**Visit to the university robotics laboratory: home service robot**

They research robots that help at home, and show them to visitors. They want a wheeled robot with two six-joint arms and a camera head that pans and tilts. It takes an order, drives to a table and brings back a drink. They plan two a year, and will service them themselves with hand tools.

What they need:

- Each hand holds 0.5 kg: cartons and cans 55 to 75 mm wide. It carries them close to the chest, and holds them at arm's length for up to a minute.
- With the front of the base stopped at the table's edge, it reaches at least 250 mm in over tables 700 to 800 mm high.
- It passes a 700 mm doorway with its arms down, is at most 1,500 mm tall and weighs at most 55 kg, as two people lift it into a van.
- It drives at 0.5 m/s, moves sideways between chairs, and climbs ramps of 1 in 20. Floors are dry, with some carpet.
- It runs from 24 V batteries, to suit their chargers, for an hour of demonstrations.
- A stop button at the rear takes a slap of 150 N. From full speed the robot must stand within 300 mm.

It must carry equipment they already own:

- a depth camera, 249 x 66 x 67 mm, with a 1/4-20 tripod thread;
- a laptop, 383 x 255 mm, usable from behind;
- a laser scanner, 104 x 102 x 152 mm, with four M5 threads at 70 x 80 mm, looking ahead from the base.

We would build it in our own sheet-metal and machine shop. Two machines a year carry no moulds or casting patterns. Our press brake holds the inside width of a bent part only to about 0.3 mm. Two people assemble it.

---

## What fetching a drink asks for

The table sets the arms, and the doorway sets the base. I count on 60 kg for all loads: 589 N, or 147 N a wheel.

Two people can't build and tune thirty separate drives. So every joint gets a bought bus servo with motor, gears, encoder and driver in one case. Three sizes serve, with stall torques of 10, 7.3 and 3.1 N m. Their maker allows a fifth of that for steady work; I call it "rated".

| Choice | Rejected | Taken |
|---|---|---|
| Base | Two driven wheels and castors: no sideways travel. Roller wheels: small rollers on carpet edges | Four wheels, each steered and driven, with plain 130 mm tyres |
| Wheel drive | Servo straight on the wheel: 44 rpm at rated torque, 0.30 m/s | 56:28 teeth, 88 rpm, 0.60 m/s |
| Shoulder position | On the column, x = 20 mm: 80 mm over the low table | On a chest, x = 235 mm: 295 mm |
| Shoulder pitch | One large servo through 45:24 teeth: 3.4 N m rated | Two servos: 6.75 N m |
| Column | Lifting: more mass, and the tables don't need it | Fixed |

## Getting a hand over the table

The links measure 220, 150 and 250 mm, so the fingertips reach 620 mm from the shoulder. The shoulder axis is 1,118 mm high.

The 700 mm table is the hard one. A level hand needs about 80 mm under its axis for the wrist servo, so the wrist drops 338 mm. The 370 mm from shoulder to wrist then gives √(370² − 338²) = 150 mm forward. The grip point, 20 mm behind the fingertips, lies 230 mm further, at x = 615 mm. The base ends at 320 mm, which leaves 295 mm over the table.

## Shoulders, elbows and fingers

At arm's length the payload alone asks 0.5 × 9.81 × 0.60 = 2.9 N m of the shoulder. With the arm's own weight I estimate:

| Joint | Needs, N m | Rated | Stall |
|---|---|---|---|
| Shoulder pitch | 6.6 | 6.75 | 33.8 |
| Shoulder roll, two servos | 6.8 | 4 | 20 |
| Elbow | 3.4 | 2 | 10 |
| Twist and wrist | 1.6 | 1.46 | 7.3 |

Roll and elbow work at a third of stall. The elbow then makes 0.34² × 14.8 × 6.3 = 11 W of heat, and warms by about 6 °C a minute. By that estimate it bears the minute, but not carrying, so the arm is drawn in before the robot drives. Shoulder pitch has only 2 % in hand, so the finished arm must be weighed.

Each finger has a small servo. At its rated 0.62 N m it presses 0.62 / 0.094 = 6.6 N at the pads' middle. Holding 4.9 N between two fingers at a friction of 0.6 needs 4.1 N.

## Sparing the servos' own bearings

A servo's output bears only some 40 N sideways, while a pinion at 2 N m pushes 2 / 0.024 = 83 N. So each pinion runs on a ball bearing inside its teeth, on a stub in a bridge plate. Forearm twist, wrist roll, head pan and the wheel drives have a thin 30 x 37 mm bearing round the horn. Elbow, wrist pitch, fingers and head tilt hang in a yoke between horn and idler.

The servo already fixes its horn along the axis. One ring of each helper bearing therefore slides to its place, and is set with retaining compound.

Bent forks are made 0.3 mm too wide for the brake's scatter, and their screws draw the legs home.

## Wheels at the corners

Steering axes stand 370 mm apart both ways, under the frame's posts. Each hub turns on two 20 x 42 x 12 mm bearings on a hollow kingpin; one M8 screw clamps the stack to the post. The steering servo gives 10 × 36/24 × 0.9 = 13.5 N m at stall and 2.7 N m rated. A wheel pulling at its rated 13.8 N, 66 mm off the axis, asks 0.9 N m, and twisting the tyre on the spot perhaps 1 N m more.

The four wheels pull 4 × 0.9 / 0.065 = 55 N. The ramp asks 29 N, and rolling about 12 N.

## Pieces, materials and processes

At two a year no piece gets a mould of its own.

| Pieces | Material | Process, and what it asks |
|---|---|---|
| Posts, rails, uprights | 6063-T6, 30 x 30 mm profile | Sawn, some drilled and tapped |
| Floor, fork, chest and arm plates | 6061-T6, 3 to 6 mm | Laser-cut; bearing seats bored afterwards |
| Yokes, holders, palms, fingers, trays | 5052-H32, mostly 2 to 3 mm | Laser-cut and bent; inner radius at least the thickness |
| Steering and wheel hubs, shoulder gears | 7075-T6 | Turned and hobbed, hard anodised |
| Pinions, shafts, axles, kingpins | C45 | Turned; pinions hobbed |
| Drive gears | Acetal | Turned and hobbed; run dry in the open |
| Drive caps | DC01, 2 mm | Laser-cut |
| Covers | Black ABS, 2 mm | Laser-cut, folded hot |
| Battery pole cover, nip guards | PETG | Printed without supports |
| Finger pads; battery pads | Rubber; foam | Cut from sheet |

Screws must not squeeze the acetal. A steel cap seats on the metal drive hub and leaves the gear 0.2 mm of end play. Four pins drive it, at 10 / (4 × 0.0175) = 143 N each at stall.

## Supply, stopping and moving leads

Two 12.8 V, 20 Ah lithium iron phosphate batteries hang under the floor plate, where their 5 kg steadies the base. Lead ones would weigh 12 kg, and make the robot too heavy to lift into the van. Three 60 A converters feed the wheels and the two arms. Eight stalled wheel servos draw 8 × 6.3 = 50.4 A; an arm with one neck servo draws 55.7 A.

The stop button leaves the sensors on. The axes ramp to rest in 0.3 s, the wheels steer into an X, and after 1 s a contactor cuts the motors. The button's 5 x 24 mm bracket takes the slap at worst on the button's lower edge, 75 mm below its bend: 150 × 75 / 100 mm³ = 113 MPa. 5052-H32 yields at about 190 MPa.

Every servo has its own lead, with a free loop between clips at each arm joint. The shoulder's loop is 460 mm long, and I estimate that the motion takes up 435 mm. That is close, so it has to be tried over the full ranges, and lengthened if it pulls.

## Building it and getting back in

1. Equip the floor plate: steering servos, bridges, converters, scanner and batteries.
2. Draw the posts down with the kingpin screws; add forks, gears and wheels.
3. Fit the middle rails, the wired shelf and the deck.
4. Build a shoulder gearbox on each upright, raise both and tie them into the chest.
5. Add the boards, neck and head, then the covers, stop button and laptop.
6. Hang the finished arms. Plug in their leads with the column covers off, and test the stop.

Most column covers and the side covers are held by hook-and-loop pads. For a battery change, the plug is pulled and the tray wound down from above on four threaded rods.

## Against the brief

| Target | Verdict |
|---|---|
| 250 mm over tables 700 to 800 mm high | Met: 295 mm at the lowest |
| 0.5 kg at the chest; a minute at arm's length | To be tested for heat; over rated torque when stretched out. The elbow's torque at the chest is still to be worked out |
| Grip 55 to 75 mm | Met for width: pads parallel at 70 mm, closing to about 2 mm. Hold on damp cartons to be tested |
| 700 mm doorway | Met: 534 mm over straight wheels, under 580 mm at any steering angle |
| 1,500 mm tall | Met with the arms down: 1,469 mm with the head tilted up. A raised hand reaches higher |
| 55 kg | Not assured: about 55 kg, with nothing in reserve. With lead batteries the pieces would weigh 60 kg, and 60 − 12 + 5 = 53 kg. The cables come on top: I estimate 2.4 m of 16 mm², 9 m of 6 mm², 25 m to the servos and 13 m of others, or 2.4 × 0.18 + 9 × 0.08 + 25 × 0.02 + 13 × 0.03 = 2 kg. That leaves nothing for the finger springs named below and the error of my estimate, so it must be weighed, and lightened if it passes 55 kg. Before the batteries are ordered, their fit to the chargers and to the servos' peak current, and the base's steadiness, have to be worked out. With every servo stalled, the peak is (50.4 + 2 × 55.7) × 14.8 / 25.6 = 94 A before the converters' losses, and the batteries' own guard circuits may cut out sooner |
| 0.5 m/s, sideways travel | Met by calculation: 0.60 m/s; steering ±100° |
| Ramp 1 in 20 | Met by calculation on a hard floor: 41 N of 55 N; on carpet to be tested |
| One hour | To be tested. At about 80 % of 512 Wh, less 65 W for sensors, the motors may average 345 W |
| Stop within 300 mm | To be tested: 0.6 × 0.3 / 2 = 0.09 m on the ramp-down |
| 150 N slap | Met: 113 of 190 MPa |
| Camera, laptop, scanner | Met: tripod screw, 385 mm tray facing the rear, 70 x 80 mm holes ahead of the frame |
| Taking an order | Not shown: microphones, loudspeaker and laptop are aboard, the software is to be tested |
| Service with hand tools | Met for servos, boards and batteries, held by screws and plugs; how pressed bearings come out has to be worked out |

Weak spots, of which the first two call for a change:

- The servos have no holding brakes. Once power is cut, the arms sink and the fingers let go. So holding a drink without power is missed. Each finger needs a closing spring of over 4.1 N at the pads, or 4.1 × 0.094 = 0.39 N m at its axis, to be tried on damp cartons too. The spring's anchorage on palm and finger, and the torque that it leaves the servo for opening, have to be worked out. The sinking stays open: the motors brake it as generators, and a stretched arm bears on a person under its elbow with 6.8 / 0.22 = 31 N. Its speed must be tested and the laboratory asked; if they refuse, shoulders and elbows need brakes.
- The wheel gears run uncovered. Each fork needs a cover over them; until then people must keep their hands away. On each fork, a printed guard fills the nip on either side of the mesh, to within 1.5 mm of the teeth. The drive gear has no windows, as these could shear a finger against the fork.
- Beyond 60° of pan, the controller limits the head to 30° down, or the camera would meet the column's lid.
- A hanging hand clears the front cover by only about 5 mm. The arm's play must be measured, and the fingers made narrower if they touch, as the cover already lies on the posts.
- Each shoulder shaft is reamed with its own gear and yoke, so the three are replaced as a set.

The model that follows still lacks the closing springs and the gear covers. They, the sinking arms, the robot's weight and the batteries' open points hold up its release.

design.py (build123d, millimetres) builds the pieces and their assembly, and ends with product, the parts list, where each made piece names the folder of its shop programs. Its other words: bodies: what moves as one, the first standing still; joins: how the copies of a body hold; joints: a tree, each at 0 in the pose drawn; couples: gears, screws, belts and cables; rolls: how it runs on the floor; cables: drawn only; order: each copy with the way it comes from, and how far; show: about six seconds of the product at work; along: threaded on before the wire is fixed; yearly: how many are made in a year; spec: the ratings, loads, sizes and flows of such a product; drives: what moves each axis; tools: tool points with their payload; tolerances: datums, sizes and fits that matter, by piece. Part 1 of 4:

FILE: design.py
"""Wheeled dual-arm home service robot: four steered and driven wheels, two six-joint arms, a pan-tilt camera head."""

import math
from collections import defaultdict, namedtuple

from build123d import *


# Forward is +x; the robot's right is -y.

# ---- Standard sizes
PITCH = {2: 0.4, 2.5: 0.45, 3: 0.5, 4: 0.7, 5: 0.8, 6: 1, 8: 1.25}  # ISO metric coarse
CLEAR = {2: 2.4, 2.5: 2.9, 3: 3.4, 4: 4.5, 5: 5.5, 6: 6.6, 8: 8.5}  # clearance drills
LEAD_IN = 0.5  # chamfer on turned corners
PILOT_PLAY = 0.04  # off the diameter of every spigot
SEAT_PRESS = 0.012  # M7: a bearing's seat is so much under its outer ring
SHEET = 2  # brackets and covers; the inner bend radius equals it
FORK_PLAY = 0.3  # a bent fork is so much wider than what it takes, the brake's scatter; its screws spring the legs home
PLATE, THIN_PLATE = 6, 5
SIDES = (-1, 1)  # right, left

# Slotted profile 30 x 30, slot 8
PROFILE = 30
PROFILE_R = 2
SLOT_MOUTH, SLOT_LIP, SLOT_INSIDE, SLOT_DEPTH = 8.2, 2.2, 16.5, 9
CORE_D = 6.8  # tap drill for M8
CORE_THREAD = 24
VOID_D, VOID_AT = 3.5, 11.6
KEY_HOLE_D = 7  # lets a 5 mm key through to the screw in the far slot
BRACKET, BRACKET_WALL, BRACKET_HOLE = 28, 4, 17  # cast corner bracket

# Bus servos. Over the horn they have the catalogue sizes of the Dynamixel MX-106, MX-64 and MX-28: 46, 41 and 36 deep.
Servo = namedtuple("Servo", "name width length thick nose horn_d pilot circle screw lug_x lug_rows socket_at stall rpm amps grams")
LARGE = Servo("Large", 40, 65, 41, 13, 28, 10, 22, 2.5, 17, (22, 44), 33, 10, 55, 6.3, 153)
MIDDLE = Servo("Middle", 40, 61, 36, 13, 28, 10, 22, 2.5, 17, (22, 44), 33, 7.3, 78, 5.2, 126)
SMALL = Servo("Small", 36, 51, 31, 12, 22, 8, 16, 2, 15, (16, 33), 24, 3.1, 67, 1.7, 72)
HORN = 5  # a horn or an idler stands so far off the case
HORN_PILOT = 1.5
HORN_SEAT_D = 28.1  # centres a horn in its plate or hub; in a plate it is greased, and the pinion's bearing takes the load
HORN_SCREWS = 8  # in every large and middle horn; they hold 12 N m
LUG_SCREW, LUG_THREAD = 2.5, 6
IDLER_BORE, IDLER_CAP_D, IDLER_GRIP = 8, 11, 3  # the maker's idler sets: a disc on a ball bearing, a cap and an M3 screw
PLUG_W, PLUG_T, PLUG_IN, PLUG_OUT = 10, 5, 4, 5  # Molex 5264, four ways
PLUG_GRIP = 0.04  # its friction lock, on each flank
BACK_SOCKET_X = 7  # the large servo's socket in its back
WORKING = 0.2  # share of the stall torque that the servos' maker allows for steady work
MESH_YIELD = 0.9

Bearing = namedtuple("Bearing", "name bore outside width ring")
STEER_BEARING = Bearing("6004", 20, 42, 12, 27)
AXLE_BEARING = Bearing("6001", 12, 28, 8, 17.1)
SHOULDER_BEARING = Bearing("6805", 25, 37, 7, 28.8)
PINION_BEARING = Bearing("6804", 20, 32, 7, 23.8)
HORN_BEARING = Bearing("6706", 30, 37, 4, 32.2)

# A servo's own bearing fixes its horn along the axis. So one ring of each helper bearing meets no shoulder: it slides to its place
# while the screws are tightened, and a retaining compound that can be undone then sets it there, free of strain.
RETAINER_GAP = 0.03  # on the diameter
RING_FLOAT = 0.8  # each way; rolled plate, horn and spacer stray by 0.65 together

# ISO 2338 pins: pressed into one piece, a slip fit in the other
DOWEL_D, DOWEL, SHORT_DOWEL, DOWEL_SEAT, REAM_STOCK = 3, 10, 8, 5.5, 0.2
DOWEL_PRESS_D, DOWEL_SLIP_D = DOWEL_D - 0.02, DOWEL_D + 0.02
DOWEL_SLOT = 3.6  # length of the slot for a second pin; it points at the first, and takes up the scatter of their distance

# Forearm twist, wrist roll, head pan and the drive gears run in a thin ball bearing round the horn, which takes their tilting moment, 2.2 N m at most.
HORN_HUB_WEB, HORN_HUB_D, HORN_SHOULDER_D, BEARING_PLATE_W = 4, 32, 35, 44
HORN_SEAT_MOUTH = 37.6  # over its lead-in

# Spur gears, 20 degrees
MODULE, PRESSURE_ANGLE, BACKLASH, FACE = 2, 20, 0.12, 10
PINION_TEETH = 24
STEER_TEETH = 36
DRIVE_TEETH = 56
WHEEL_TEETH = 28
SHOULDER_TEETH = 45
PINION_HUB, PINION_WEB, PINION_FACE = 3, 5.5, 12
GEAR_HUB_D, GEAR_RECESS_D, HORN_SCREW_WAY_D = 27, 27.5, 6.5
SHOULDER_WINDOWS, SHOULDER_WINDOW_D, SHOULDER_WINDOW_CIRCLE = 6, 18, 56

# The horn screws clamp a steel cap on a metal hub; the acetal drive gear lies between them, out of their load.
# Four pins drive it, and bear on it with 10 MPa at the servo's stall. Heights count from the horn's face.
DRIVE_HUB, DRIVE_WEB = 5, 10  # the gear's back, and the cap's seat on the hub
DRIVE_END_PLAY = 0.2  # between the cap and the floor of the gear's recess
DRIVE_FLANGE_D, DRIVE_FLANGE, DRIVE_SPIGOT_D, DRIVE_PIN_CIRCLE = 44, 3, 28, 35
DRIVE_RECESS_D, DRIVE_CAP_D = 40, 39

# Each pinion runs on a ball bearing inside its teeth, on a stub in a bridge. That takes four fifths of the tooth forces off the servo's shaft.
PINION_TOP = PINION_HUB + PINION_FACE
# The bridge is located by that bearing alone: its screws have 0.25 of play each way, and are tightened last.
STUB_COLLAR_D, STUB_COLLAR, STUB_PILOT_D, STUB_PRESS = 23, 1, 14, 0.04
BRIDGE_SPACER_D, BRIDGE_SPACER = 12, HORN + PINION_TOP + STUB_COLLAR - PLATE
BRIDGE_EDGE = 7  # round each spacer's screw
SHOULDER_BRIDGE_FEET = [(0, 24), (-24, -36), (24, -36)]  # from midway between the pinions
STEER_BRIDGE_R, STEER_NIP = 34, 52  # two of the steering bridge's spacers fill the nips, and keep fingers out
HEAD_POCKET_D, HEAD_POCKET = 9, 3  # sinks the steering bridge's screw heads, clear of fork and drive gear
KEY_WAY_D = 5  # lets a key through the steering bridge to the servo's screws

# ---- Base
BASE = 400
CORNER = (BASE - PROFILE) / 2  # posts and steering axes
FLOOR_Z = 235  # top of the floor plate
MID_Z = 420  # axis of the middle rails
DECK_Z = 595
TOP_RAIL_Z = DECK_Z - PROFILE / 2
SILL_Z = FLOOR_Z + PROFILE / 2
POST = DECK_Z - PROFILE - FLOOR_Z
RAIL = BASE - 2 * PROFILE
SILL_SCREW = 110
TONGUE_X, TONGUE_W = 320, 120  # carries the scanner
SCANNER_X, SCANNER_HOLES = 265, (70, 80)
FLOOR_WINDOW = (90, 80)  # over the battery poles
POLE_COVER_H, POLE_COVER_SKIRT, POLE_COVER_WALL, POLE_COVER_BOSS = 20, 10, 2.4, 12
POLE_COVER_SCREW_Y = FLOOR_WINDOW[1] / 2 + 5
LUG_WAY = (16, 11)  # passes a crimped 16 mm2 ring lug, 12 wide, but no finger
WHEEL_LEAD_AT, LEAD_WAY_D = (72, 105), 19
WHEEL_CLIP_AT = (175, 80)  # under the floor plate
SHELF_T = 4
SHELF_Z = MID_Z + PROFILE / 2 + SHELF_T
SHELF_SCREW_X = 120
POWER_WAY, SIGNAL_WAY, CABLE_WAY_D = (-25, 50), (45, 30), 50
GROMMET_WALL, GROMMET_BEAD = 2, 0.8
SIDE_COVER_REAR = -158
TAPE, TAPE_T = (50, 20), 2  # hook-and-loop pads hold the side and column covers
SIDE_COVER_TAPE_X = 120
FRONT_COVER_SCREW_Z = (300, 470)  # below the hanging fingers
BONNET_X = 80  # the front cover folds back over the deck to here
SCANNER_LEAD_AT, SCANNER_LEAD_D = (0, 300), 24  # y and z in the front cover

BATTERY = (77, 181, 167)  # 12.8 V 20 Ah lithium iron phosphate block
PAD_T, PAD_SQUEEZED, PAD_SIZE = 8, 6, (70, 130)
PAD_Y = 120  # the pads reach the outer ends, so the poles of a battery that is turned round meet foam
BATTERY_Z = FLOOR_Z - PLATE - PAD_SQUEEZED - BATTERY[2]
BATTERY_TRAY_T, BATTERY_TRAY_W, BATTERY_TRAY_LIP = 3, 116, 28
THICK_BEND = 4  # inner radius in 3 mm sheet
ROD_AT, ROD_D, ROD, ROD_FOOT = (47, 130), 8, 250, 11
WASHER_D, WASHER_T = 16, 1.6  # ISO 7089 M8
PACK_PLUG, PACK_PLUG_NOSE = (21, 46, 42), (15, 40, 22)  # the batteries' two-pole plug
PACK_PLUG_X, PACK_PLUG_Z, PACK_PLUG_POLE, PACK_STUD_AT = -14, 64, 10, (20, 17)  # on its socket

UNITS = {"Motor converter": (110, 170, 110), "Isolator": (60, 60, 40), "Fuse block": (50, 60, 30), "Motor fuse block": (50, 60, 30), "Minus bar": (24, 70, 16),
         "Contactor": (45, 56, 60), "Sensor converter": (74, 60, 32), "Camera adapter": (45, 80, 26), "USB hub": (45, 80, 24), "Main fuse": (26, 56, 22), "Charge socket": (44, 40, 62),
         "Battery socket": (60, 48, 20)}
# Units on the shelf and the floor plate, by what they serve: piece, x, y and turn
SHELF_UNITS = {
    "wheel converter": ("Motor converter", -110, -70, 0),
    "isolator": ("Isolator", -135, 60, 0),
    "charge socket": ("Charge socket", -145, 139, 0),
    "contactor": ("Contactor", -70, 131, 0),
    "motor fuses": ("Motor fuse block", 15, 129, 0),
    "fuses": ("Fuse block", 35, -50, 0),
    "minus bar": ("Minus bar", -20, -35, 0),
    "sensor converter": ("Sensor converter", 105, -130, 0),
    "camera adapter": ("Camera adapter", 80, 120, 0),
    "hub": ("USB hub", 135, 120, 0),
}
FLOOR_UNITS = {
    "right converter": ("Motor converter", -109, 0, 0),
    "left converter": ("Motor converter", 109, 0, 180),
    "right battery fuse": ("Main fuse", 0, -75, 90),
    "left battery fuse": ("Main fuse", 0, 75, 90),
    "battery socket": ("Battery socket", 0, -132, 90),
}
FOOT, FOOT_T = 14, 3  # their screw feet
BOARDS = {"Bus board": (130, 80), "Safety board": (100, 70)}
BOARD_T, BOARD_EDGE, BOARD_LIFT, STANDOFF_HOLE_D = 1.6, 5, 6, 4.2
BUS_SOCKETS = [(19 * (k - 2.5), s * 33) for s in SIDES for k in range(6)]  # one for each servo
BUS_INLET = {"minus": (-50, -3.6), "plus": (-50, 3.6)}  # the pins of its XT60
BUS_USB, BUS_RELEASE = (54, 0), (50, -15)  # the second takes the lead that releases its brake
SAFETY_SOCKET_X, SAFETY_SOCKET_Y = (-28, -10, 8), -26
SAFETY_RELEASE = [(43, y) for y in (-20, -10, 0)]  # one for each bus board, clear of the controller's USB plug
WHEEL_BOARD_AT, SAFETY_BOARD_AT = (122, -8, 90), (8, -138, 0)  # x, y and turn

STOP_Y, STOP_X, STOP_Z = -110, -248, 542  # middle of the stop box's back
STOP_BOX = (42, 70, 92)
GLAND, GLAND_X, GLANDS = 6, 8, {-17: 20, 20: 14}  # under the box: their length, their place ahead of its middle, and y with diameter
STOP_BAR_W, STOP_BAR_T, STOP_BAR_BEND = 24, 5, 6  # bears a slap of 150 N
STOP_BAR_FOOT, STOP_BAR_SCREW, STOP_BOX_SCREW = 52, 16, 20

# ---- Wheel module. Distances run outward from the steering axis.
TYRE_D, TYRE_W, RIM_D = 130, 32, 96
AXLE_Z = TYRE_D / 2
DRIVE_Z = AXLE_Z + MODULE * (DRIVE_TEETH + WHEEL_TEETH) / 2
STEER_SERVO_AT = (36, 48)  # inward from the steering axis: the gears' centre distance of 60
HUB_D, HUB_LENGTH, HUB_BORE, HUB_FLAT = 64, 52, 36, 27
HUB_GAP = 2  # under the floor plate
HUB_Z = FLOOR_Z - PLATE - HUB_GAP - HUB_LENGTH
HUB_SCREWS = [(x, z) for x in (-10, 10) for z in (16, 26)]
KINGPIN_COLLAR_D, KINGPIN_PILOT_D, KINGPIN_CAP = 26, 14, 4
PIN_PILOT = 5
PIN_SHORT = 0.3  # a pin or shaft ends so far short of its cap or gear, which then clamps the rings
FORK_W, FORK_TOP = 60, 32  # it swings under the steering bridge
FORK_TOE = 24  # below the axle
NIP_GUARD, NIP_GAP, NIP_BLOCK_X = 16, 1.5, 20  # its height, its gap to the teeth, and where its blocks begin
NIP_STRIP, NIP_SCREWS = (17, 31), [(s * 25.5, 25) for s in SIDES]  # above the axle
AXLE_COLLAR_D, AXLE_COLLAR, AXLE_CAP = 16, 3, 3
WHEEL_HUB_AT = HUB_FLAT + PLATE + AXLE_COLLAR
WHEEL_HUB_D, WHEEL_HUB_LENGTH, WHEEL_HUB_BORE, WHEEL_CIRCLE = 42, 36, 24, 35
TYRE_AT = 50
WHEEL_WEB, RIM_WALL, RIM_BORE, GLUE_GAP = 5, 4, 20, 0.1
RIM_WINDOWS, RIM_WINDOW_D, RIM_WINDOW_CIRCLE = 6, 14, 66

# ---- Column
UPRIGHT_X, UPRIGHT_Y, UPRIGHT = 20, 100, 718
UPRIGHT_FRONT = UPRIGHT_X + PROFILE / 2
COLUMN_W = 2 * UPRIGHT_Y + PROFILE
COLUMN_REAR, COLUMN_TOP, SEAM_Z = -76, 1340, 1045
SKIRT_Z, SKIRT_SLOPE = 598, 5  # foot of the lower covers, and their slope in degrees
SKIRT_REAR, SKIRT_FRONT = -39, 77
SKIRT_WING, SKIRT_WING_DEPTH = (36, 186), 24  # the front cover's wings, counted up its slope
SKIRT_TAPE_Z, COLUMN_TAPE_Z, NECK_SCREW_Z = (680, 980), (1090, 1280), (1180, 1290)
NECK_Z, NECK_T = DECK_Z + UPRIGHT, THIN_PLATE
NECK_W, NECK_FRONT, NECK_FOOT = 140, 124, 1155
NECK_WAYS = [(-30, s * 42) for s in SIDES]
NECK_CLIP_AT = (48, 36)
UPPER_COVER_SCREW_Y = 105
SPACERS = [(x, s * y) for x, y in ((-55, 95), (20, 60)) for s in SIDES]  # under the lid
SPACER = COLUMN_TOP - SHEET - NECK_Z - NECK_T
LID_WAY_AT, LID_WAY_D = (-30, 80), 24
SPEAKER_X, SPEAKER = 5, (62, 60, 32)
SPEAKER_SCREW = 20
CABLE_BAR_Z, CABLE_BAR_H, CABLE_BAR_T = 900, 20, 3  # takes the weight of the leads in the column
CLIP_WALL, CLIP_W, CLIP_REACH = 1.5, 10, 10
SERVO_LEAD, SIGNAL_LEAD, POWER_LEAD, BATTERY_LEAD = 3, 4, 6, 8  # diameters
LEAD_BEND = 3.2  # radius of a fixed lead's bends, in diameters
CLIP_FOR = {1: 3, 2: 6, 3: 6, 4: 7, 5: 8, 6: 9}  # the clip for so many servo leads
RELEASE_LEAD = 3  # two cores; it shares a clip with its board's USB lead
LEAD_PAIR = SIGNAL_LEAD + RELEASE_LEAD
LANES = {-70: LEAD_PAIR, -50: POWER_LEAD, -30: POWER_LEAD, -10: POWER_LEAD, 10: SIGNAL_LEAD, 30: POWER_LEAD, 50: POWER_LEAD, 70: LEAD_PAIR}  # y of each lead
PANEL_Z, PANEL_H, PANEL_SCREW_Z, PANEL_BOARD_Y = 1225, 140, 50, 42

# ---- Laptop, along and square to its sloping tray
TRAY_AT, TRAY_SLOPE = (-298, 648), 45  # x and z of the tray's lower edge
TRAY_L, TRAY_W, TRAY_LIP = 240, 385, 16
TRAY_SIDE, TRAY_SIDE_FROM = 7, 8  # the side lips hold the laptop and stay below its ports
TRAY_SCREW_X, TRAY_WINDOW = (60, 135, 210), (150, 110)
STRUT_Y = UPRIGHT_Y - PROFILE / 2 - PLATE / 2
STRUT_FOOT_X, STRUT_SCREW_X, STRUT_BAR, STRUT_SPAN = (-165, -60), (-148, -78), 16, (40, 230)
LAPTOP, LAPTOP_FEET, LID_T, LID_ANGLE = (255, 383, 21), 3, 7, 142
LAPTOP_TRACK = 300  # of its feet
PORT, PORT_Z, LAPTOP_PLUG = (13, 6, 2), 13, (16, 8, 18)  # across, high and deep
LAPTOP_PLUG_X = (55, 85, 145)  # the ports in use, on its left side

# ---- Chest. Distances run outward from the middle plane.
SHOULDER_X, SHOULDER_Z, ARM_Y = 235, 1118, 148
PINION_X = [SHOULDER_X - MODULE * (SHOULDER_TEETH + PINION_TEETH) / 2 - k * MODULE * PINION_TEETH for k in (0, 1)]
CHEST_LOW, CHEST_HIGH, CHEST_REAR, CHEST_FRONT = 1050, 1150, 45, 269
CHEST_Y = UPRIGHT_Y - PROFILE / 2  # outer face of the outer plate
GEAR_PLATE_Y = 39  # inner face of the inner plate
CHEST_TIE_T, CHEST_TIE_FRONT = 3, 197
CHEST_SLOT_X, CHEST_SLOT_Y = (98, 182), (54, 70)
CHEST_TIE_SCREW_X = (60, 170)
CHEST_SCREW_Z = (1065, 1135)
CHEST_WINDOW_X, CHEST_WINDOW_W = 71, 38
LOOM_WAY = (72, 58)  # in the ties
LOOM_CLIP_AT, ROLL_CLIP_AT = (62, 1085), (72, 1130)  # x and z on the inner plate
ROLL_EDGE_CLIP_X = 213  # on the outer plate's top edge: the roll servos' leads are laid over it, and pass no hole
HOUSING_D, HOUSING_LENGTH, HOUSING_BORE = 46, 64, 33
HOUSING_FLANGE_D, HOUSING_FLANGE, HOUSING_CIRCLE = 64, 5, 55
SHAFT_BORE, SHAFT_COLLAR_D, SHAFT_NOSE, SHAFT_CIRCLE = 10, 28.5, 2, 18
SHAFT_FLANGE_D, SHAFT_FLANGE, SHAFT_FLANGE_CIRCLE, SHAFT_PILOT_D = 42, 6, 33, 16
# Two pins key the gear to the shaft, and two the yoke. At the peak of 33.8 N m each of the yoke's takes 1 kN: 145 MPa in shear, 115 on the sheet.
GUARD_R, GUARD_REAR, GUARD_FACET, GUARD_KNEE, GUARD_SLOPE = 50, -9, 21, -40, 18  # gear guard, from the shoulder axis
GUARD_SCREW_X, GUARD_SCREW_Z, GUARD_GAP = 6, -20, 1.5
SHAFT_END = GEAR_PLATE_Y + HOUSING_LENGTH + 1 + SHAFT_FLANGE

# ---- Arm
UPPER_ARM, FOREARM, PALM_REACH, FINGER = 220, 150, 134, 116
SHOULDER_YOKE_T, SHOULDER_YOKE_UP, SHOULDER_YOKE_DOWN = 3, 22, 55
YOKE_SLOT, YOKE_SLOT_Z = (12, 8), (-12, -28, -44)
HOLDER_DROP = 58  # roll axis to the underside of the shoulder holder
BLOCK, BLOCK_SIDE_X, BLOCK_SCREWS, BLOCK_BORE = (78, 41, 12), (-16, 16), (66, 20), 22
BLOCK_DOWEL_X = (-23, 23)  # two pins key each arm plate to the block, by a hole and a slot, with 330 N each at 30 N m
ARM_PLATE_T, ARM_PLATE_W, ARM_PLATE_TOP_W = 3, 42, 86
WEB_SPAN, WEB_LEG, WEB_SCREW_X, WEB_SCREW_Z = (-142, -76), 18, -9, (-132, -86)  # the web closes the back of the upper arm
WEB_HOLES = [(z, s * 9) for z in (-92, -108, -124) for s in SIDES]
ARM_CLIP_AT, ARM_CLIP_SLOPE = (4, -100), 40  # on the inner arm plate
HORN_ROOM = 2  # between a horn and the bracket that holds its servo
YOKE_DROP, YOKE_R, YOKE_TAIL, YOKE_RIM = 44, 15, 50, 15  # joint axis to the web's outer face
YOKE_HOLE_X, YOKE_HOLE_Z = (-20, -31, -42), 9.5
HORN_DROP = YOKE_DROP + MIDDLE.thick + HORN + HORN_HUB_WEB  # joint axis to the face of the next horn's hub
FINGER_Y, FINGER_SET = 24, 16  # finger axis from the middle; back of the blade from the axis
FINGER_ROOT, FINGER_EAR, FINGER_W, FINGER_FORK, FINGER_GAP = 22, 46, 56, 66, 14
FINGER_PAD, FINGER_PAD_T = (40, 19), 3
CARTON, CARTON_AT, CARTON_SLOPE = (195, 70.4, 72), (423, 1102), 40

# ---- Head
PAN_X, TILT_X, TILT_Z = 96, 126, 1350
PAN_Z = NECK_Z + HORN + HORN_HUB_WEB
TILT_RISE, TILT_WEB, TILT_SCREWS = 32, (-8, 24), [(x, s * 14) for x in (-1, 16) for s in SIDES]
HEAD_REAR, HEAD_FRONT, HEAD_W, HEAD_FLANGE, HEAD_NOTCH = -29, 72, 86, 21, 52
HOOD_FRONT, HOOD_CHEEK, HOOD_TOP, HOOD_SKIRT = 34, -2, 107.5, 7
HOOD_SCREWS = [(-22, 47), (-9, 47)]
CROWN_SCREWS = [(x, s * 30) for x in (4, 24) for s in SIDES]
BUFFER_D, BUFFER = 8, 6  # under the crown screws; pressed in by 0.5, they steady the camera on its foot
CAMERA, CAMERA_X, CAMERA_Z, TRIPOD_X = (66, 249, 43), 32, 57, 46

RANGE = {"steering": (-100, 100), "shoulder pitch": (-45, 135), "shoulder roll": (-10, 100), "elbow": (0, 130), "forearm twist": (-135, 135),
         "wrist pitch": (-90, 90), "wrist roll": (-135, 135), "inner finger": (-17, 45), "outer finger": (-17, 45), "head pan": (-90, 90), "head tilt": (-60, 30)}
POSE = {
    "right": {"shoulder pitch": 10, "shoulder roll": 0, "elbow": 78, "forearm twist": 0, "wrist pitch": 76, "wrist roll": 0, "inner finger": 0, "outer finger": 0},
    "left": {"shoulder pitch": 6, "shoulder roll": -3, "elbow": 0, "forearm twist": 0, "wrist pitch": 0, "wrist roll": 30, "inner finger": 0, "outer finger": 35},
    "head pan": -8, "head tilt": 0,
}


# ======== Shared features
def polar(radius, angle):
    return radius * math.cos(math.radians(angle)), radius * math.sin(math.radians(angle))


def circle_of(d, count=4, start=45):
    return [polar(d / 2, start + 360 * k / count) for k in range(count)]


def corners(length, width, x=0, y=0):
    return [(x + i * length / 2, y + j * width / 2) for i in SIDES for j in SIDES]


def lugs(servo):
    """The four lug threads in each face of a servo. Its output is at the origin, its tail toward -y."""
    return [(s * servo.lug_x, -row) for row in servo.lug_rows for s in SIDES]


def horn_circle(servo):
    return circle_of(servo.circle, 4 if servo is SMALL else HORN_SCREWS)


def facing(origin, out, up=None):
    """A place whose z points along out, and whose y points along up."""
    if up is None:
        up = (0, 0, 1) if abs(Vector(out).Z) < 0.9 else (0, 1, 0)
    return Plane(origin, x_dir=Vector(up).cross(Vector(out)), z_dir=out).location


def drill(points, d, on=Plane.XY):
    """Through holes, square to a plane."""
    with Locations(on), Locations(*points):
        Hole(d / 2)


def tap_blind(places, d, depth):
    """Blind threads, each down the -z of its place, over a tap drill that goes three pitches further."""
    core, floor = (d - PITCH[d]) / 2, depth + 3 * PITCH[d]
    tool = Solid.revolve(Face(Wire.make_polygon([(0, 0, 0), (d / 2, 0, 0), (d / 2, 0, -depth), (core, 0, -depth), (core, 0, -floor), (0, 0, -floor - 0.6 * core)])), 360, Axis.Z)
    with Locations(*places):
        add(tool, mode=Mode.SUBTRACT)


def dowel_seats(places):
    """Blind holes that are reamed for a press fit, each down the -z of its place."""
    seat, core, floor = DOWEL_PRESS_D / 2, (DOWEL_D - REAM_STOCK) / 2, DOWEL_SEAT + 0.5
    tool = Solid.revolve(Face(Wire.make_polygon([(0, 0, 0), (seat, 0, 0), (seat, 0, -DOWEL_SEAT), (core, 0, -DOWEL_SEAT), (core, 0, -floor), (0, 0, -floor - 0.6 * core)])), 360, Axis.Z)
    with Locations(*places):
        add(tool, mode=Mode.SUBTRACT)


def box_at(x, y, z, radius=0, mode=Mode.ADD):
    """A block between three pairs of coordinates, its upright edges rounded."""
    size = [abs(b - a) for a, b in (x, y, z)]
    block = Solid.make_box(*size, Plane((min(x), min(y), min(z))))
    add(block.fillet(radius, block.edges().filter_by(Axis.Z)) if radius else block, mode=mode)


def counterbore(points, d, top, depth):
    post_at([(x, y, top - depth) for x, y in points], d, depth, Mode.SUBTRACT)


def post_at(places, d, height, mode=Mode.ADD):
    with Locations(*places):
        Cylinder(d / 2, height, align=(Align.CENTER, Align.CENTER, Align.MIN), mode=mode)


def horn_bearing_seat(x, y, t):
    """In a plate that lies on a servo's face, z = 0: the seat round the horn."""
    drill([(x, y)], HORN_SHOULDER_D)
    counterbore([(x, y)], HORN_BEARING.outside - SEAT_PRESS, t, HORN_BEARING.width)
    with Locations((x, y, t)):
        CounterSinkHole(HORN_SHOULDER_D / 2, HORN_SEAT_MOUTH / 2, counter_sink_angle=90)


def outline(*points, on=Plane.XY):
    """A closed sketch through (x, y), or (x, y, corner radius)."""
    with BuildSketch(on) as sketch:
        flat = [p[:2] for p in points]
        area = sum(a[0] * b[1] - a[1] * b[0] for a, b in zip(flat, flat[1:] + flat[:1]))
        Polygon(*(flat if area > 0 else flat[::-1]), align=None)
        for x, y, radius in (p for p in points if len(p) == 3):
            fillet(sketch.vertices().sort_by_distance((x, y, 0))[0], radius)
    return sketch.sketch


def folded(points, t=SHEET, radius=SHEET, on=Plane.YZ):
    """The section of a bent sheet, from the corners of its middle line."""
    with BuildSketch(on) as sketch:
        with BuildLine():
            FilletPolyline(*points, radius=radius + t / 2)
        trace(line_width=t)
    return sketch.sketch


def channel(inside, legs, t=SHEET, radius=SHEET):
    """A U along x: its web lies on z = 0, its legs rise at both sides and are trimmed to the sketch legs."""
    size, y = legs.bounding_box(), (inside + t) / 2
    extrude(folded([(-y, size.max.Z + 1), (-y, t / 2), (y, t / 2), (y, size.max.Z + 1)], t, radius), max(-size.min.X, size.max.X) + 1, both=True)
    extrude(legs, inside, both=True, mode=Mode.INTERSECT)


def turned(outside, inside):
    """The half section (radius, z) of a turned piece, from its steps (diameter, from z, to z). Every outer corner has a lead-in."""
    points = [(d / 2, z) for d, z0, z1 in outside for z in (z0, z1)] + [(d / 2, z) for d, z0, z1 in inside[::-1] for z in (z1, z0)]
    section = []
    for a, b, c in zip(points[-1:] + points, points, points[1:] + points[:1]):
        back, on = Vector(*a) - Vector(*b), Vector(*c) - Vector(*b)
        size = min(LEAD_IN, 0.2 * back.length, 0.2 * on.length)
        convex = on.cross(back).Z > 0
        section += [tuple(Vector(*b) + way.normalized() * max(size, 0.3))[:2] for way in (back, on)] if convex else [b]
    return [(round(r, 3), round(z, 3)) for r, z in section]


def spin(section):
    revolve(outline(*section, on=Plane.XZ), Axis.Z)


def sleeve(outside, bore, length):
    return turned([(outside, 0, length)], [(bore, 0, length)])


def tip_d(teeth):
    return MODULE * (teeth + 2)


def cut_teeth(teeth, z0, z1):
    """Involute teeth with the hob's root curve; a tooth stands on +x."""
    alpha, r, depth = math.radians(PRESSURE_ANGLE), MODULE * teeth / 2, 1.25 * MODULE
    half = (math.pi * MODULE / 2 + BACKLASH) / 2  # of a gap, on the pitch circle

    def rolled(u, v):
        """Where the hob's point u to the side and v deep cuts, in a gap on +x."""
        slide = v / math.tan(alpha) if v < depth else lean * depth
        turn = (u - slide) / r
        return Vector((r - v) * math.cos(turn) - slide * math.sin(turn), (r - v) * math.sin(turn) + slide * math.cos(turn))

    tip = half - depth * math.tan(alpha)
    root, flank = [], []
    for lean in (0, 0.7, 1.4):
        root.append(rolled(tip, depth))
    for k in range(7):
        v = 0.9 * MODULE - k * 0.33 * MODULE
        flank.append(rolled(half - v * math.tan(alpha), v))
    flank = [p for p in flank if p.length > root[-1].length + 0.3]
    curve = root + flank
    mirrored = [Vector(p.X, -p.Y) for p in curve]
    gap = Face(Wire([Edge.make_spline(curve), Edge.make_line(curve[-1], curve[-1] + Vector(1, 0)), Edge.make_line(curve[-1] + Vector(1, 0), mirrored[-1] + Vector(1, 0)),
                     Edge.make_line(mirrored[-1] + Vector(1, 0), mirrored[-1]), Edge.make_spline(mirrored[::-1]), Edge.make_line(mirrored[0], curve[0])]))
    with PolarLocations(0, teeth, 180 / teeth):
        add(Solid.extrude(Pos(0, 0, z0) * gap, (0, 0, z1 - z0)), mode=Mode.SUBTRACT)


# ======== Frame
def profile_section():
    half, mouth, inside, core = PROFILE / 2, SLOT_MOUTH / 2, SLOT_INSIDE / 2, PROFILE / 2 - SLOT_DEPTH
    slot = [(mouth, half), (mouth, half - SLOT_LIP), (inside, half - SLOT_LIP), (inside, core + 4), (inside - 4, core)]
    with BuildSketch() as section:
        RectangleRounded(PROFILE, PROFILE, PROFILE_R)
        with PolarLocations(0, 4):
            Polygon(*slot[::-1], *[(-x, y) for x, y in slot], align=None, mode=Mode.SUBTRACT)
        Circle(CORE_D / 2, mode=Mode.SUBTRACT)
        with Locations(*corners(2 * VOID_AT, 2 * VOID_AT)):
            Circle(VOID_D / 2, mode=Mode.SUBTRACT)
    return section.sketch


def tap_core(*ends):
    with Locations(*[(0, 0, z) for z in ends]):
        Hole(4, CORE_THREAD)


def make_post():
    with BuildPart() as post:
        extrude(profile_section(), POST)
        tap_core(0, POST)
        for plane in (Plane.XZ, Plane.YZ):
            drill([(0, MID_Z - FLOOR_Z)], KEY_HOLE_D, plane)
    return post.part


def make_rail():
    with BuildPart() as rail:
        extrude(profile_section(), RAIL)
        tap_core(0, RAIL)
    return rail.part


def make_sill_rail():
    with BuildPart() as rail:
        extrude(profile_section(), RAIL)
    return rail.part


def make_cross_rail():
    with BuildPart() as rail:
        extrude(profile_section(), BASE)
        drill([(0, BASE / 2 + s * CORNER) for s in SIDES], KEY_HOLE_D, Plane.XZ)
        drill([(0, BASE / 2 + s * y) for s in SIDES for y in (UPRIGHT_Y, CORNER)], KEY_HOLE_D, Plane.YZ)
    return rail.part


def make_upright():
    with BuildPart() as upright:
        extrude(profile_section(), UPRIGHT)
        tap_core(UPRIGHT)
    return upright.part


def steer_servo_place(sx, sy):
    """On the floor plate, horn down, its tail toward the middle."""
    return facing((sx * (CORNER - STEER_SERVO_AT[0]), sy * (CORNER - STEER_SERVO_AT[1]), FLOOR_Z + LARGE.thick / 2), (0, 0, -1), (sx, 0, 0))


def steer_bridge_place(sx, sy):
    """On the bridge's upper face, under the pinion; its x points at the steering axis."""
    pinion = steer_servo_place(sx, sy).position
    return Plane((pinion.X, pinion.Y, FLOOR_Z - PLATE - BRIDGE_SPACER), x_dir=(sx * STEER_SERVO_AT[0], sy * STEER_SERVO_AT[1], 0), z_dir=(0, 0, 1)).location


def unit_place(role):
    piece, x, y, turn = (SHELF_UNITS | FLOOR_UNITS)[role]
    return Pos(x, y, SHELF_Z if role in SHELF_UNITS else FLOOR_Z) * Rot(0, 0, turn)


def in_plan(place, points):
    return [tuple((place * Pos(*p)).position)[:2] for p in points]


PACK_PLUG_PLACE = unit_place("battery socket") * Pos(PACK_PLUG_X, 0, PACK_PLUG_Z)


def unit_holes(role):
    width = UNITS[(SHELF_UNITS | FLOOR_UNITS)[role][0]][1]
    return in_plan(unit_place(role), [(0, s * (width + FOOT) / 2) for s in SIDES])


def board_holes(piece):
    return corners(*(size - 2 * BOARD_EDGE for size in BOARDS[piece]))


SHELF_BOARDS = {role: (piece, Pos(x, y, SHELF_Z) * Rot(0, 0, turn)) for role, piece, (x, y, turn) in (("wheels", "Bus board", WHEEL_BOARD_AT), ("safety", "Safety board", SAFETY_BOARD_AT))}
STEER_BRIDGE_FEET = [polar(STEER_BRIDGE_R, angle) for angle in (-STEER_NIP, STEER_NIP, 180)]
STEER_KEY_WAYS = [(x, s * y) for x, y in in_plan(steer_bridge_place(1, 1).inverse() * steer_servo_place(1, 1), lugs(LARGE)[:2]) for s in SIDES]  # for a left or a right corner
POLE_COVER_SCREWS = [(0, s * POLE_COVER_SCREW_Y) for s in SIDES]
SILL_SCREWS = corners(2 * SILL_SCREW, 2 * CORNER) + corners(2 * CORNER, 2 * SILL_SCREW)


def make_floor_plate():
    half, tongue = BASE / 2, TONGUE_W / 2
    servos = [steer_servo_place(sx, sy) for sx in SIDES for sy in SIDES]
    with BuildPart() as plate:
        extrude(outline((-half, -half, 3), (half, -half, 3), (half, -tongue, 10), (TONGUE_X, -tongue, 15), (TONGUE_X, tongue, 15), (half, tongue, 10), (half, half, 3), (-half, half, 3)), PLATE)
        box_at((-FLOOR_WINDOW[0] / 2, FLOOR_WINDOW[0] / 2), (-FLOOR_WINDOW[1] / 2, FLOOR_WINDOW[1] / 2), (0, PLATE), 10, Mode.SUBTRACT)
        drill(corners(2 * CORNER, 2 * CORNER), KINGPIN_PILOT_D)
        drill([tuple(at.position)[:2] for at in servos], HORN_SEAT_D)
        drill([tuple((at * Pos(*lug)).position)[:2] for at in servos for lug in lugs(LARGE)], CLEAR[LUG_SCREW])
        drill(SILL_SCREWS, CLEAR[6])
        drill(corners(2 * ROD_AT[0], 2 * ROD_AT[1]), CLEAR[ROD_D])
        drill([hole for role in FLOOR_UNITS for hole in unit_holes(role)] + POLE_COVER_SCREWS, 4)
        drill([hole for sx in SIDES for sy in SIDES for hole in in_plan(steer_bridge_place(sx, sy), STEER_BRIDGE_FEET)], 4)
        drill(corners(2 * WHEEL_LEAD_AT[0], 2 * WHEEL_LEAD_AT[1]), LEAD_WAY_D)
        drill(corners(2 * WHEEL_CLIP_AT[0], 2 * WHEEL_CLIP_AT[1]), 3)
        drill(corners(*SCANNER_HOLES, SCANNER_X), CLEAR[5])
    return plate.part


def make_shelf():
    with BuildPart() as shelf:
        box_at((-RAIL / 2 + 0.5, RAIL / 2 - 0.5), (-BASE / 2 + 1, BASE / 2 - 1), (0, SHELF_T), 3)
        drill(corners(2 * SHELF_SCREW_X, 2 * CORNER), CLEAR[6])
        drill([POWER_WAY, SIGNAL_WAY], CABLE_WAY_D)
        drill([hole for role in SHELF_UNITS for hole in unit_holes(role)], 4)
        drill([hole for piece, at in SHELF_BOARDS.values() for hole in in_plan(at, board_holes(piece))], STANDOFF_HOLE_D)
    return shelf.part


def make_battery_tray():
    half = BATTERY_TRAY_W / 2
    with BuildPart() as tray:
        channel(2 * (BATTERY[1] + THICK_BEND + 1), outline((-half, 0), (half, 0), (half, BATTERY_TRAY_LIP, 6), (-half, BATTERY_TRAY_LIP, 6), on=Plane.XZ), BATTERY_TRAY_T, THICK_BEND)
        drill(corners(2 * ROD_AT[0], 2 * ROD_AT[1]), CLEAR[ROD_D])
    return tray.part


def make_battery_pad():
    with BuildPart() as pad:
        box_at((-PAD_SIZE[0] / 2, PAD_SIZE[0] / 2), (-PAD_SIZE[1] / 2, PAD_SIZE[1] / 2), (0, PAD_T), 5)
    return pad.part


POLE_Y, POLE_X, POLE = BATTERY[1] / 2 - 14, 24, 10
POLES = corners(2 * POLE_X, BATTERY[1] + 1 - 2 * POLE_Y)


def make_pole_cover():
    """Gives each battery pole a cell of its own, and lines the window. It stays on: the made-up leads pass through its slots. z = 0 is the floor plate's top."""
    x, y, wall, top = FLOOR_WINDOW[0] / 2 - 0.5, FLOOR_WINDOW[1] / 2 - 0.5, POLE_COVER_WALL, POLE_COVER_H
    with BuildPart() as cover:
        box_at((-x, x), (-y, y), (-POLE_COVER_SKIRT, top), 10)
        post_at([(*at, 0) for at in POLE_COVER_SCREWS], POLE_COVER_BOSS, top)
        box_at((wall - x, x - wall), (wall - y, y - wall), (-POLE_COVER_SKIRT, top - wall), 10 - wall, Mode.SUBTRACT)
        box_at((wall - x, x - wall), (-wall / 2, wall / 2), (-POLE_COVER_SKIRT, top))
        box_at((-wall / 2, wall / 2), (wall - y, y - wall), (-POLE_COVER_SKIRT, top))
        drill(POLE_COVER_SCREWS, CLEAR[4])
        with BuildSketch(Plane.XY.offset(top)), Locations(*POLES):
            RectangleRounded(*LUG_WAY, 3)
        extrude(amount=-wall, mode=Mode.SUBTRACT)
    return cover.part


def make_stop_bracket():
    """A tee on the rear cross rail, folded down behind it. Its origin lies on the rail's top slot."""
    t, back, foot, bar = STOP_BAR_T, STOP_X + CORNER, STOP_BAR_FOOT / 2, STOP_BAR_W / 2
    low = STOP_Z - STOP_BOX_SCREW - bar - DECK_Z
    with BuildPart() as bracket:
        extrude(folded([(0, t / 2), (back + t / 2, t / 2), (back + t / 2, low)], t, STOP_BAR_BEND, Plane.XZ), bar, both=True)
        box_at((-bar, bar), (-foot, foot), (0, t), 3)
        drill([(0, s * STOP_BAR_SCREW) for s in SIDES], CLEAR[6])
        drill([(0, STOP_Z - DECK_Z + s * STOP_BOX_SCREW) for s in SIDES], CLEAR[4], Plane.YZ)
    return bracket.part


def make_side_cover():
    """Flat: its x is the robot's, its y rises from the floor plate."""
    with BuildPart() as cover:
        box_at((SIDE_COVER_REAR, BASE / 2 + SHEET), (0, DECK_Z + SHEET - FLOOR_Z), (0, SHEET), 2)
    return cover.part


def make_front_cover():
    """Its origin is the middle of the deck's front edge."""
    with BuildPart() as cover:
        extrude(folded([(BONNET_X - BASE / 2, SHEET / 2), (SHEET / 2, SHEET / 2), (SHEET / 2, FLOOR_Z + 1 - DECK_Z)], on=Plane.XZ), BASE / 2 + TAPE_T - 0.5, both=True)
        drill([(s * CORNER, z - DECK_Z) for s in SIDES for z in FRONT_COVER_SCREW_Z], CLEAR[6], Plane.YZ)
        drill([(SCANNER_LEAD_AT[0], SCANNER_LEAD_AT[1] - DECK_Z)], SCANNER_LEAD_D, Plane.YZ)
    return cover.part


# ======== Wheel module
KINGPIN_SECTION = turned([(STEER_BEARING.bore, PIN_SHORT - HUB_LENGTH, 0), (KINGPIN_COLLAR_D, 0, HUB_GAP), (KINGPIN_PILOT_D - PILOT_PLAY, HUB_GAP, HUB_GAP + PIN_PILOT)],
                         [(CLEAR[8], PIN_SHORT - HUB_LENGTH, HUB_GAP + PIN_PILOT)])
KINGPIN_SPACER_SECTION = sleeve(KINGPIN_COLLAR_D, STEER_BEARING.bore + 0.25, HUB_LENGTH - 2 * STEER_BEARING.width)
KINGPIN_CAP_SECTION = sleeve(KINGPIN_COLLAR_D, CLEAR[8], KINGPIN_CAP)
STUB_AXLE_SECTION = turned([(AXLE_BEARING.bore - PILOT_PLAY, -AXLE_COLLAR - PIN_PILOT, -AXLE_COLLAR), (AXLE_COLLAR_D, -AXLE_COLLAR, 0), (AXLE_BEARING.bore, 0, WHEEL_HUB_LENGTH - PIN_SHORT)],
                           [(CLEAR[6], -AXLE_COLLAR - PIN_PILOT, WHEEL_HUB_LENGTH - PIN_SHORT)])
AXLE_SPACER_SECTION = sleeve(AXLE_COLLAR_D, AXLE_BEARING.bore + 0.2, WHEEL_HUB_LENGTH - 2 * AXLE_BEARING.width)
AXLE_CAP_SECTION = sleeve(AXLE_COLLAR_D, CLEAR[6], AXLE_CAP)


def seats(bearing, bore, length):
    """A bore with a bearing's seat at each end."""
    seat = bearing.outside - SEAT_PRESS
    return [(seat, 0, bearing.width), (bore, bearing.width, length - bearing.width), (seat, length - bearing.width, length)]


WHEEL_FACE = FACE + 2
STEERING_HUB_SECTION = turned([(HUB_D, 0, HUB_LENGTH - FACE), (tip_d(STEER_TEETH), HUB_LENGTH - FACE, HUB_LENGTH)], seats(STEER_BEARING, HUB_BORE, HUB_LENGTH))
WHEEL_HUB_SECTION = turned([(tip_d(WHEEL_TEETH), 0, WHEEL_FACE), (WHEEL_HUB_D - PILOT_PLAY, WHEEL_FACE, WHEEL_HUB_LENGTH)], seats(AXLE_BEARING, WHEEL_HUB_BORE, WHEEL_HUB_LENGTH))
RIM_SEAT = WHEEL_HUB_AT + WHEEL_HUB_LENGTH - TYRE_AT  # from the tyre's inner side
WHEEL_RIM_SECTION = turned([(RIM_D - GLUE_GAP, 1, TYRE_W - 1)], [(RIM_D - 2 * RIM_WALL, 1, RIM_SEAT - PIN_PILOT), (WHEEL_HUB_D, RIM_SEAT - PIN_PILOT, RIM_SEAT),
                                                              (RIM_BORE, RIM_SEAT, RIM_SEAT + WHEEL_WEB), (RIM_D - 2 * RIM_WALL, RIM_SEAT + WHEEL_WEB, TYRE_W - 1)])
PINION_SEAT = PINION_TOP - PINION_BEARING.width - RING_FLOAT  # its floor; the horn's face is z = 0
PINION_SECTION = turned([(LARGE.pilot - PILOT_PLAY, -HORN_PILOT, 0), (GEAR_HUB_D, 0, PINION_HUB), (tip_d(PINION_TEETH), PINION_HUB, PINION_TOP)],
                        [(HORN_SCREW_WAY_D, -HORN_PILOT, PINION_WEB), (GEAR_RECESS_D, PINION_WEB, PINION_SEAT), (PINION_BEARING.outside + RETAINER_GAP, PINION_SEAT, PINION_TOP)])
DRIVE_FLANGE_AT, DRIVE_SLEEVE_AT = DRIVE_HUB - DRIVE_FLANGE, PLATE - HORN - HORN_BEARING.width - RING_FLOAT
DRIVE_HUB_SECTION = turned([(HORN_BEARING.bore - RETAINER_GAP, DRIVE_SLEEVE_AT, DRIVE_FLANGE_AT), (DRIVE_FLANGE_D, DRIVE_FLANGE_AT, DRIVE_HUB), (DRIVE_SPIGOT_D - PILOT_PLAY, DRIVE_HUB, DRIVE_WEB)],
                           [(HORN_SEAT_D, DRIVE_SLEEVE_AT, 0), (HORN_SCREW_WAY_D, 0, DRIVE_WEB)])
DRIVE_RECESS_AT = DRIVE_WEB - DRIVE_END_PLAY
DRIVE_GEAR_SECTION = turned([(tip_d(DRIVE_TEETH), DRIVE_HUB, DRIVE_HUB + FACE)], [(DRIVE_SPIGOT_D, DRIVE_HUB, DRIVE_RECESS_AT), (DRIVE_RECESS_D, DRIVE_RECESS_AT, DRIVE_HUB + FACE)])
DRIVE_PINS = circle_of(DRIVE_PIN_CIRCLE)
STUB_TOP = STUB_COLLAR + PINION_BEARING.width
PINION_STUB_SECTION = turned([(STUB_PILOT_D + STUB_PRESS, PIN_SHORT - THIN_PLATE, 0), (STUB_COLLAR_D, 0, STUB_COLLAR), (PINION_BEARING.bore + SEAT_PRESS, STUB_COLLAR, STUB_TOP)],
                             [(CLEAR[8], PIN_SHORT - THIN_PLATE, STUB_TOP)])
BRIDGE_SPACER_SECTION = sleeve(BRIDGE_SPACER_D, CLEAR[4], BRIDGE_SPACER)


def make_kingpin():
    with BuildPart() as pin:
        spin(KINGPIN_SECTION)
    return pin.part


def make_kingpin_spacer():
    with BuildPart() as spacer:
        spin(KINGPIN_SPACER_SECTION)
    return spacer.part


def make_kingpin_cap():
    with BuildPart() as cap:
        spin(KINGPIN_CAP_SECTION)
    return cap.part


def make_stub_axle():
    with BuildPart() as axle:
        spin(STUB_AXLE_SECTION)
    return axle.part


def make_axle_spacer():
    with BuildPart() as spacer:
        spin(AXLE_SPACER_SECTION)
    return spacer.part


def make_axle_cap():
    with BuildPart() as cap:
        spin(AXLE_CAP_SECTION)
    return cap.part


def make_steering_hub():
    with BuildPart() as hub:
        spin(STEERING_HUB_SECTION)
        cut_teeth(STEER_TEETH, HUB_LENGTH - FACE, HUB_LENGTH)
        box_at((-HUB_D, HUB_D), (-HUB_D, -HUB_FLAT), (0, FORK_TOP + 0.5), mode=Mode.SUBTRACT)
        post_at([facing((x, -HUB_FLAT, z), (0, 1, 0)) for x, z in HUB_SCREWS], 5, HUB_FLAT, Mode.SUBTRACT)
    return hub.part

def make_fork_plate():
    """Flat, with the axle at its origin and y upward."""
    half, top, drive = FORK_W / 2, HUB_Z + FORK_TOP - AXLE_Z, DRIVE_Z - AXLE_Z
    with BuildPart() as plate:
        extrude(outline((-half, -FORK_TOE, FORK_TOE), (half, -FORK_TOE, FORK_TOE), (half, top, 3), (-half, top, 3)), PLATE)
        drill([(0, 0)], AXLE_BEARING.bore)
        horn_bearing_seat(0, drive, PLATE)
        drill([(x, drive + y) for x, y in lugs(LARGE)], CLEAR[LUG_SCREW])
        drill([(x, HUB_Z + z - AXLE_Z) for x, z in HUB_SCREWS], CLEAR[5])
        drill(NIP_SCREWS, 4)
    return plate.part


def make_nip_guard():
    """Two blocks keep fingers out of the nips between drive gear and wheel hub; a strip behind the mesh joins them. It lies on the fork plate, with the axle at its origin."""
    half, rise = FORK_W / 2, DRIVE_Z - AXLE_Z
    with BuildPart() as guard:
        for s in SIDES:
            box_at((s * NIP_BLOCK_X, s * half), (0, rise / 2), (0, NIP_GUARD))
        post_at([(0, 0, 0)], tip_d(WHEEL_TEETH) + 2 * NIP_GAP, NIP_GUARD, Mode.SUBTRACT)
        post_at([(0, rise, 0)], tip_d(DRIVE_TEETH) + 2 * NIP_GAP, NIP_GUARD, Mode.SUBTRACT)
        box_at((-half, half), NIP_STRIP, (0, SHEET))
        drill(NIP_SCREWS, CLEAR[4])
    return guard.part


def make_wheel_hub():
    with BuildPart() as hub:
        spin(WHEEL_HUB_SECTION)
        cut_teeth(WHEEL_TEETH, 0, WHEEL_FACE)
        tap_blind([Pos(x, y, WHEEL_HUB_LENGTH) for x, y in circle_of(WHEEL_CIRCLE)], 3, 7)
    return hub.part


def make_wheel_rim():
    with BuildPart() as rim:
        spin(WHEEL_RIM_SECTION)
        drill(circle_of(WHEEL_CIRCLE), CLEAR[3])
        drill(circle_of(RIM_WINDOW_CIRCLE, RIM_WINDOWS, 0), RIM_WINDOW_D)
    return rim.part


def make_pinion():
    with BuildPart() as pinion:
        spin(PINION_SECTION)
        cut_teeth(PINION_TEETH, PINION_HUB, PINION_TOP)
        drill(horn_circle(LARGE), CLEAR[LARGE.screw])
    return pinion.part


def make_pinion_stub():
    with BuildPart() as stub:
        spin(PINION_STUB_SECTION)
    return stub.part


def make_bridge_spacer():
    with BuildPart() as spacer:
        spin(BRIDGE_SPACER_SECTION)
    return spacer.part


def make_steering_bridge():
    """Covers the steering pinion from below, and lets the hub's teeth by. The face toward the pinion is z = 0."""
    with BuildPart() as bridge:
        with BuildSketch() as plan:
            Circle(STEER_BRIDGE_R + BRIDGE_EDGE)
            with Locations((math.hypot(*STEER_SERVO_AT), 0)):
                Circle(tip_d(STEER_TEETH) / 2 + 1.5, mode=Mode.SUBTRACT)
            fillet(plan.vertices().group_by(Axis.X)[-1], 3)
        extrude(amount=-THIN_PLATE)
        drill([(0, 0)], STUB_PILOT_D)
        drill(STEER_BRIDGE_FEET, CLEAR[4])
        counterbore(STEER_BRIDGE_FEET, HEAD_POCKET_D, HEAD_POCKET - THIN_PLATE, HEAD_POCKET)
        drill(STEER_KEY_WAYS, KEY_WAY_D)
    return bridge.part


def make_drive_gear():
    with BuildPart() as gear:
        spin(DRIVE_GEAR_SECTION)
        cut_teeth(DRIVE_TEETH, DRIVE_HUB, DRIVE_HUB + FACE)
        drill(DRIVE_PINS, DOWEL_SLIP_D)
    return gear.part


def make_drive_hub():
    """A cap over the drive servo's horn, whose face is z = 0. Its sleeve runs in the fork's bearing."""
    with BuildPart() as hub:
        spin(DRIVE_HUB_SECTION)
        drill(horn_circle(LARGE), CLEAR[LARGE.screw])
        drill(DRIVE_PINS, DOWEL_PRESS_D)
    return hub.part


def make_drive_cap():
    with BuildPart() as cap:
        post_at([(0, 0, 0)], DRIVE_CAP_D, SHEET)
        drill([(0, 0)], HORN_SCREW_WAY_D)
        drill(horn_circle(LARGE), CLEAR[LARGE.screw])
    return cap.part


# ======== Column. Its covers are channels along x, with the web on z = 0.
def skirt_place(x, way):
    """A lower cover whose web rises from x on the deck, and whose sides run forward (1) or back (-1)."""
    return Pos(x, 0, SKIRT_Z) * Rot(0, -SKIRT_SLOPE, 0) * Plane((0, 0, 0), x_dir=(0, 0, 1), z_dir=(way, 0, 0)).location


COVER_W = COLUMN_W + 2 * TAPE_T  # inside
SKIRT_LENGTH = (SEAM_Z - 1 - SKIRT_Z) / math.cos(math.radians(SKIRT_SLOPE))


def make_lower_rear_cover():
    depth = SKIRT_FRONT - SKIRT_REAR
    lean = (3 * SHEET - depth) * math.tan(math.radians(SKIRT_SLOPE))
    with BuildPart() as cover:
        channel(COVER_W, outline((0, 0), (SKIRT_LENGTH, 0), (SKIRT_LENGTH, 3 * SHEET), (SKIRT_LENGTH + lean, depth), (lean, depth), (0, 3 * SHEET), on=Plane.XZ))
    return cover.part


def make_lower_front_cover():
    """Its two wings tuck into the rear cover, ahead of the uprights."""
    (low, high), wide, waist, relief = SKIRT_WING, COVER_W / 2 - 0.5, COLUMN_W / 2 - 2 * SHEET, 2 * SHEET
    with BuildPart() as cover:
        channel(COLUMN_W - 2 * SHEET, outline((low, 0), (high, 0), (high, SKIRT_WING_DEPTH), (low, SKIRT_WING_DEPTH), on=Plane.XZ))
        edge = [(0, wide, 2), (low - relief, wide, 2), (low - relief, waist), (high + relief, waist), (high + relief, wide, 2), (SKIRT_LENGTH, wide, 2)]
        extrude(outline(*edge, *[(p[0], -p[1], *p[2:]) for p in edge[::-1]]), SHEET)
    return cover.part


def make_upper_cover():
    length, depth = COLUMN_TOP - SHEET - SEAM_Z - 1, UPRIGHT_FRONT + SHEET - COLUMN_REAR
    with BuildPart() as cover:
        channel(COVER_W, outline((0, 0), (length, 0), (length, depth), (0, depth), on=Plane.XZ))
        drill([(NECK_Z + NECK_T / 2 - SEAM_Z - 1, s * UPPER_COVER_SCREW_Y) for s in SIDES], CLEAR[2.5])
    return cover.part


def make_neck_cover():
    """A hat section whose brims lie on the uprights, at z = 0."""
    brim, side, front = COLUMN_W / 2 - 0.5, (NECK_W - SHEET) / 2, NECK_FRONT - UPRIGHT_FRONT - SHEET / 2
    with BuildPart() as cover:
        extrude(folded([(-brim, SHEET / 2), (-side, SHEET / 2), (-side, front), (side, front), (side, SHEET / 2), (brim, SHEET / 2)]), NECK_Z - 0.5 - NECK_FOOT, dir=(1, 0, 0))
        drill([(z - NECK_FOOT, s * UPRIGHT_Y) for z in NECK_SCREW_Z for s in SIDES], CLEAR[6])
    return cover.part


def make_column_lid():
    with BuildPart() as lid:
        box_at((COLUMN_REAR, UPRIGHT_FRONT + SHEET), (-COVER_W / 2 - SHEET, COVER_W / 2 + SHEET), (0, SHEET), 2 * SHEET)
        drill(SPACERS, CLEAR[3])
        drill([(SPEAKER_X, s * SPEAKER_SCREW) for s in SIDES], CLEAR[3])
        drill([(LID_WAY_AT[0], s * LID_WAY_AT[1]) for s in SIDES], LID_WAY_D)
    return lid.part


def make_neck_plate():
    rear, wide, slim = COLUMN_REAR + SHEET, COLUMN_W / 2 - 1, NECK_W / 2
    with BuildPart() as plate:
        extrude(outline((rear, -wide, 5), (UPRIGHT_FRONT, -wide, 3), (UPRIGHT_FRONT, -slim, 3), (NECK_FRONT, -slim, 4), (NECK_FRONT, slim, 4),
                        (UPRIGHT_FRONT, slim, 3), (UPRIGHT_FRONT, wide, 3), (rear, wide, 5)), NECK_T)
        drill(NECK_WAYS, CABLE_WAY_D)
        drill([(UPRIGHT_X, s * UPRIGHT_Y) for s in SIDES], CLEAR[8])
        drill([*SPACERS, NECK_CLIP_AT], 3)
        horn_bearing_seat(PAN_X, 0, NECK_T)
        drill([(PAN_X + v, u) for u, v in lugs(MIDDLE)], CLEAR[LUG_SCREW])
        tap_blind([facing((rear, s * UPPER_COVER_SCREW_Y, NECK_T / 2), (-1, 0, 0)) for s in SIDES], 2.5, 6)
    return plate.part


def make_board_panel():
    """Flat, with y upward; the two arm boards stand on it upright."""
    with BuildPart() as panel:
        box_at((-COLUMN_W / 2 + 3, COLUMN_W / 2 - 3), (-PANEL_H / 2, PANEL_H / 2), (0, SHEET), 5)
        drill(corners(2 * UPRIGHT_Y, 2 * PANEL_SCREW_Z), CLEAR[6])
        drill([hole for s in SIDES for hole in in_plan(Pos(s * PANEL_BOARD_Y, 0) * Rot(0, 0, 90), board_holes("Bus board"))], STANDOFF_HOLE_D)
    return panel.part


def make_cable_bar():
    with BuildPart() as bar:
        box_at((-COLUMN_W / 2 + 3, COLUMN_W / 2 - 3), (-CABLE_BAR_H / 2, CABLE_BAR_H / 2), (0, CABLE_BAR_T), 3)
        drill([(s * UPRIGHT_Y, 0) for s in SIDES], CLEAR[6])
        drill([(CLIP_REACH - y, 0) for y in LANES], 3)
    return bar.part


def bare_board(piece):
    length, width = BOARDS[piece]
    box_at((-length / 2, length / 2), (-width / 2, width / 2), (0, BOARD_T))
    drill(board_holes(piece), 3.2)


def make_bus_board():
    with BuildPart() as board:
        bare_board("Bus board")
    return board.part


def make_safety_board():
    with BuildPart() as board:
        bare_board("Safety board")
    return board.part


# ======== Laptop stand
TRAY_PLACE = Pos(TRAY_AT[0], 0, TRAY_AT[1]) * Rot(0, -TRAY_SLOPE, 0)
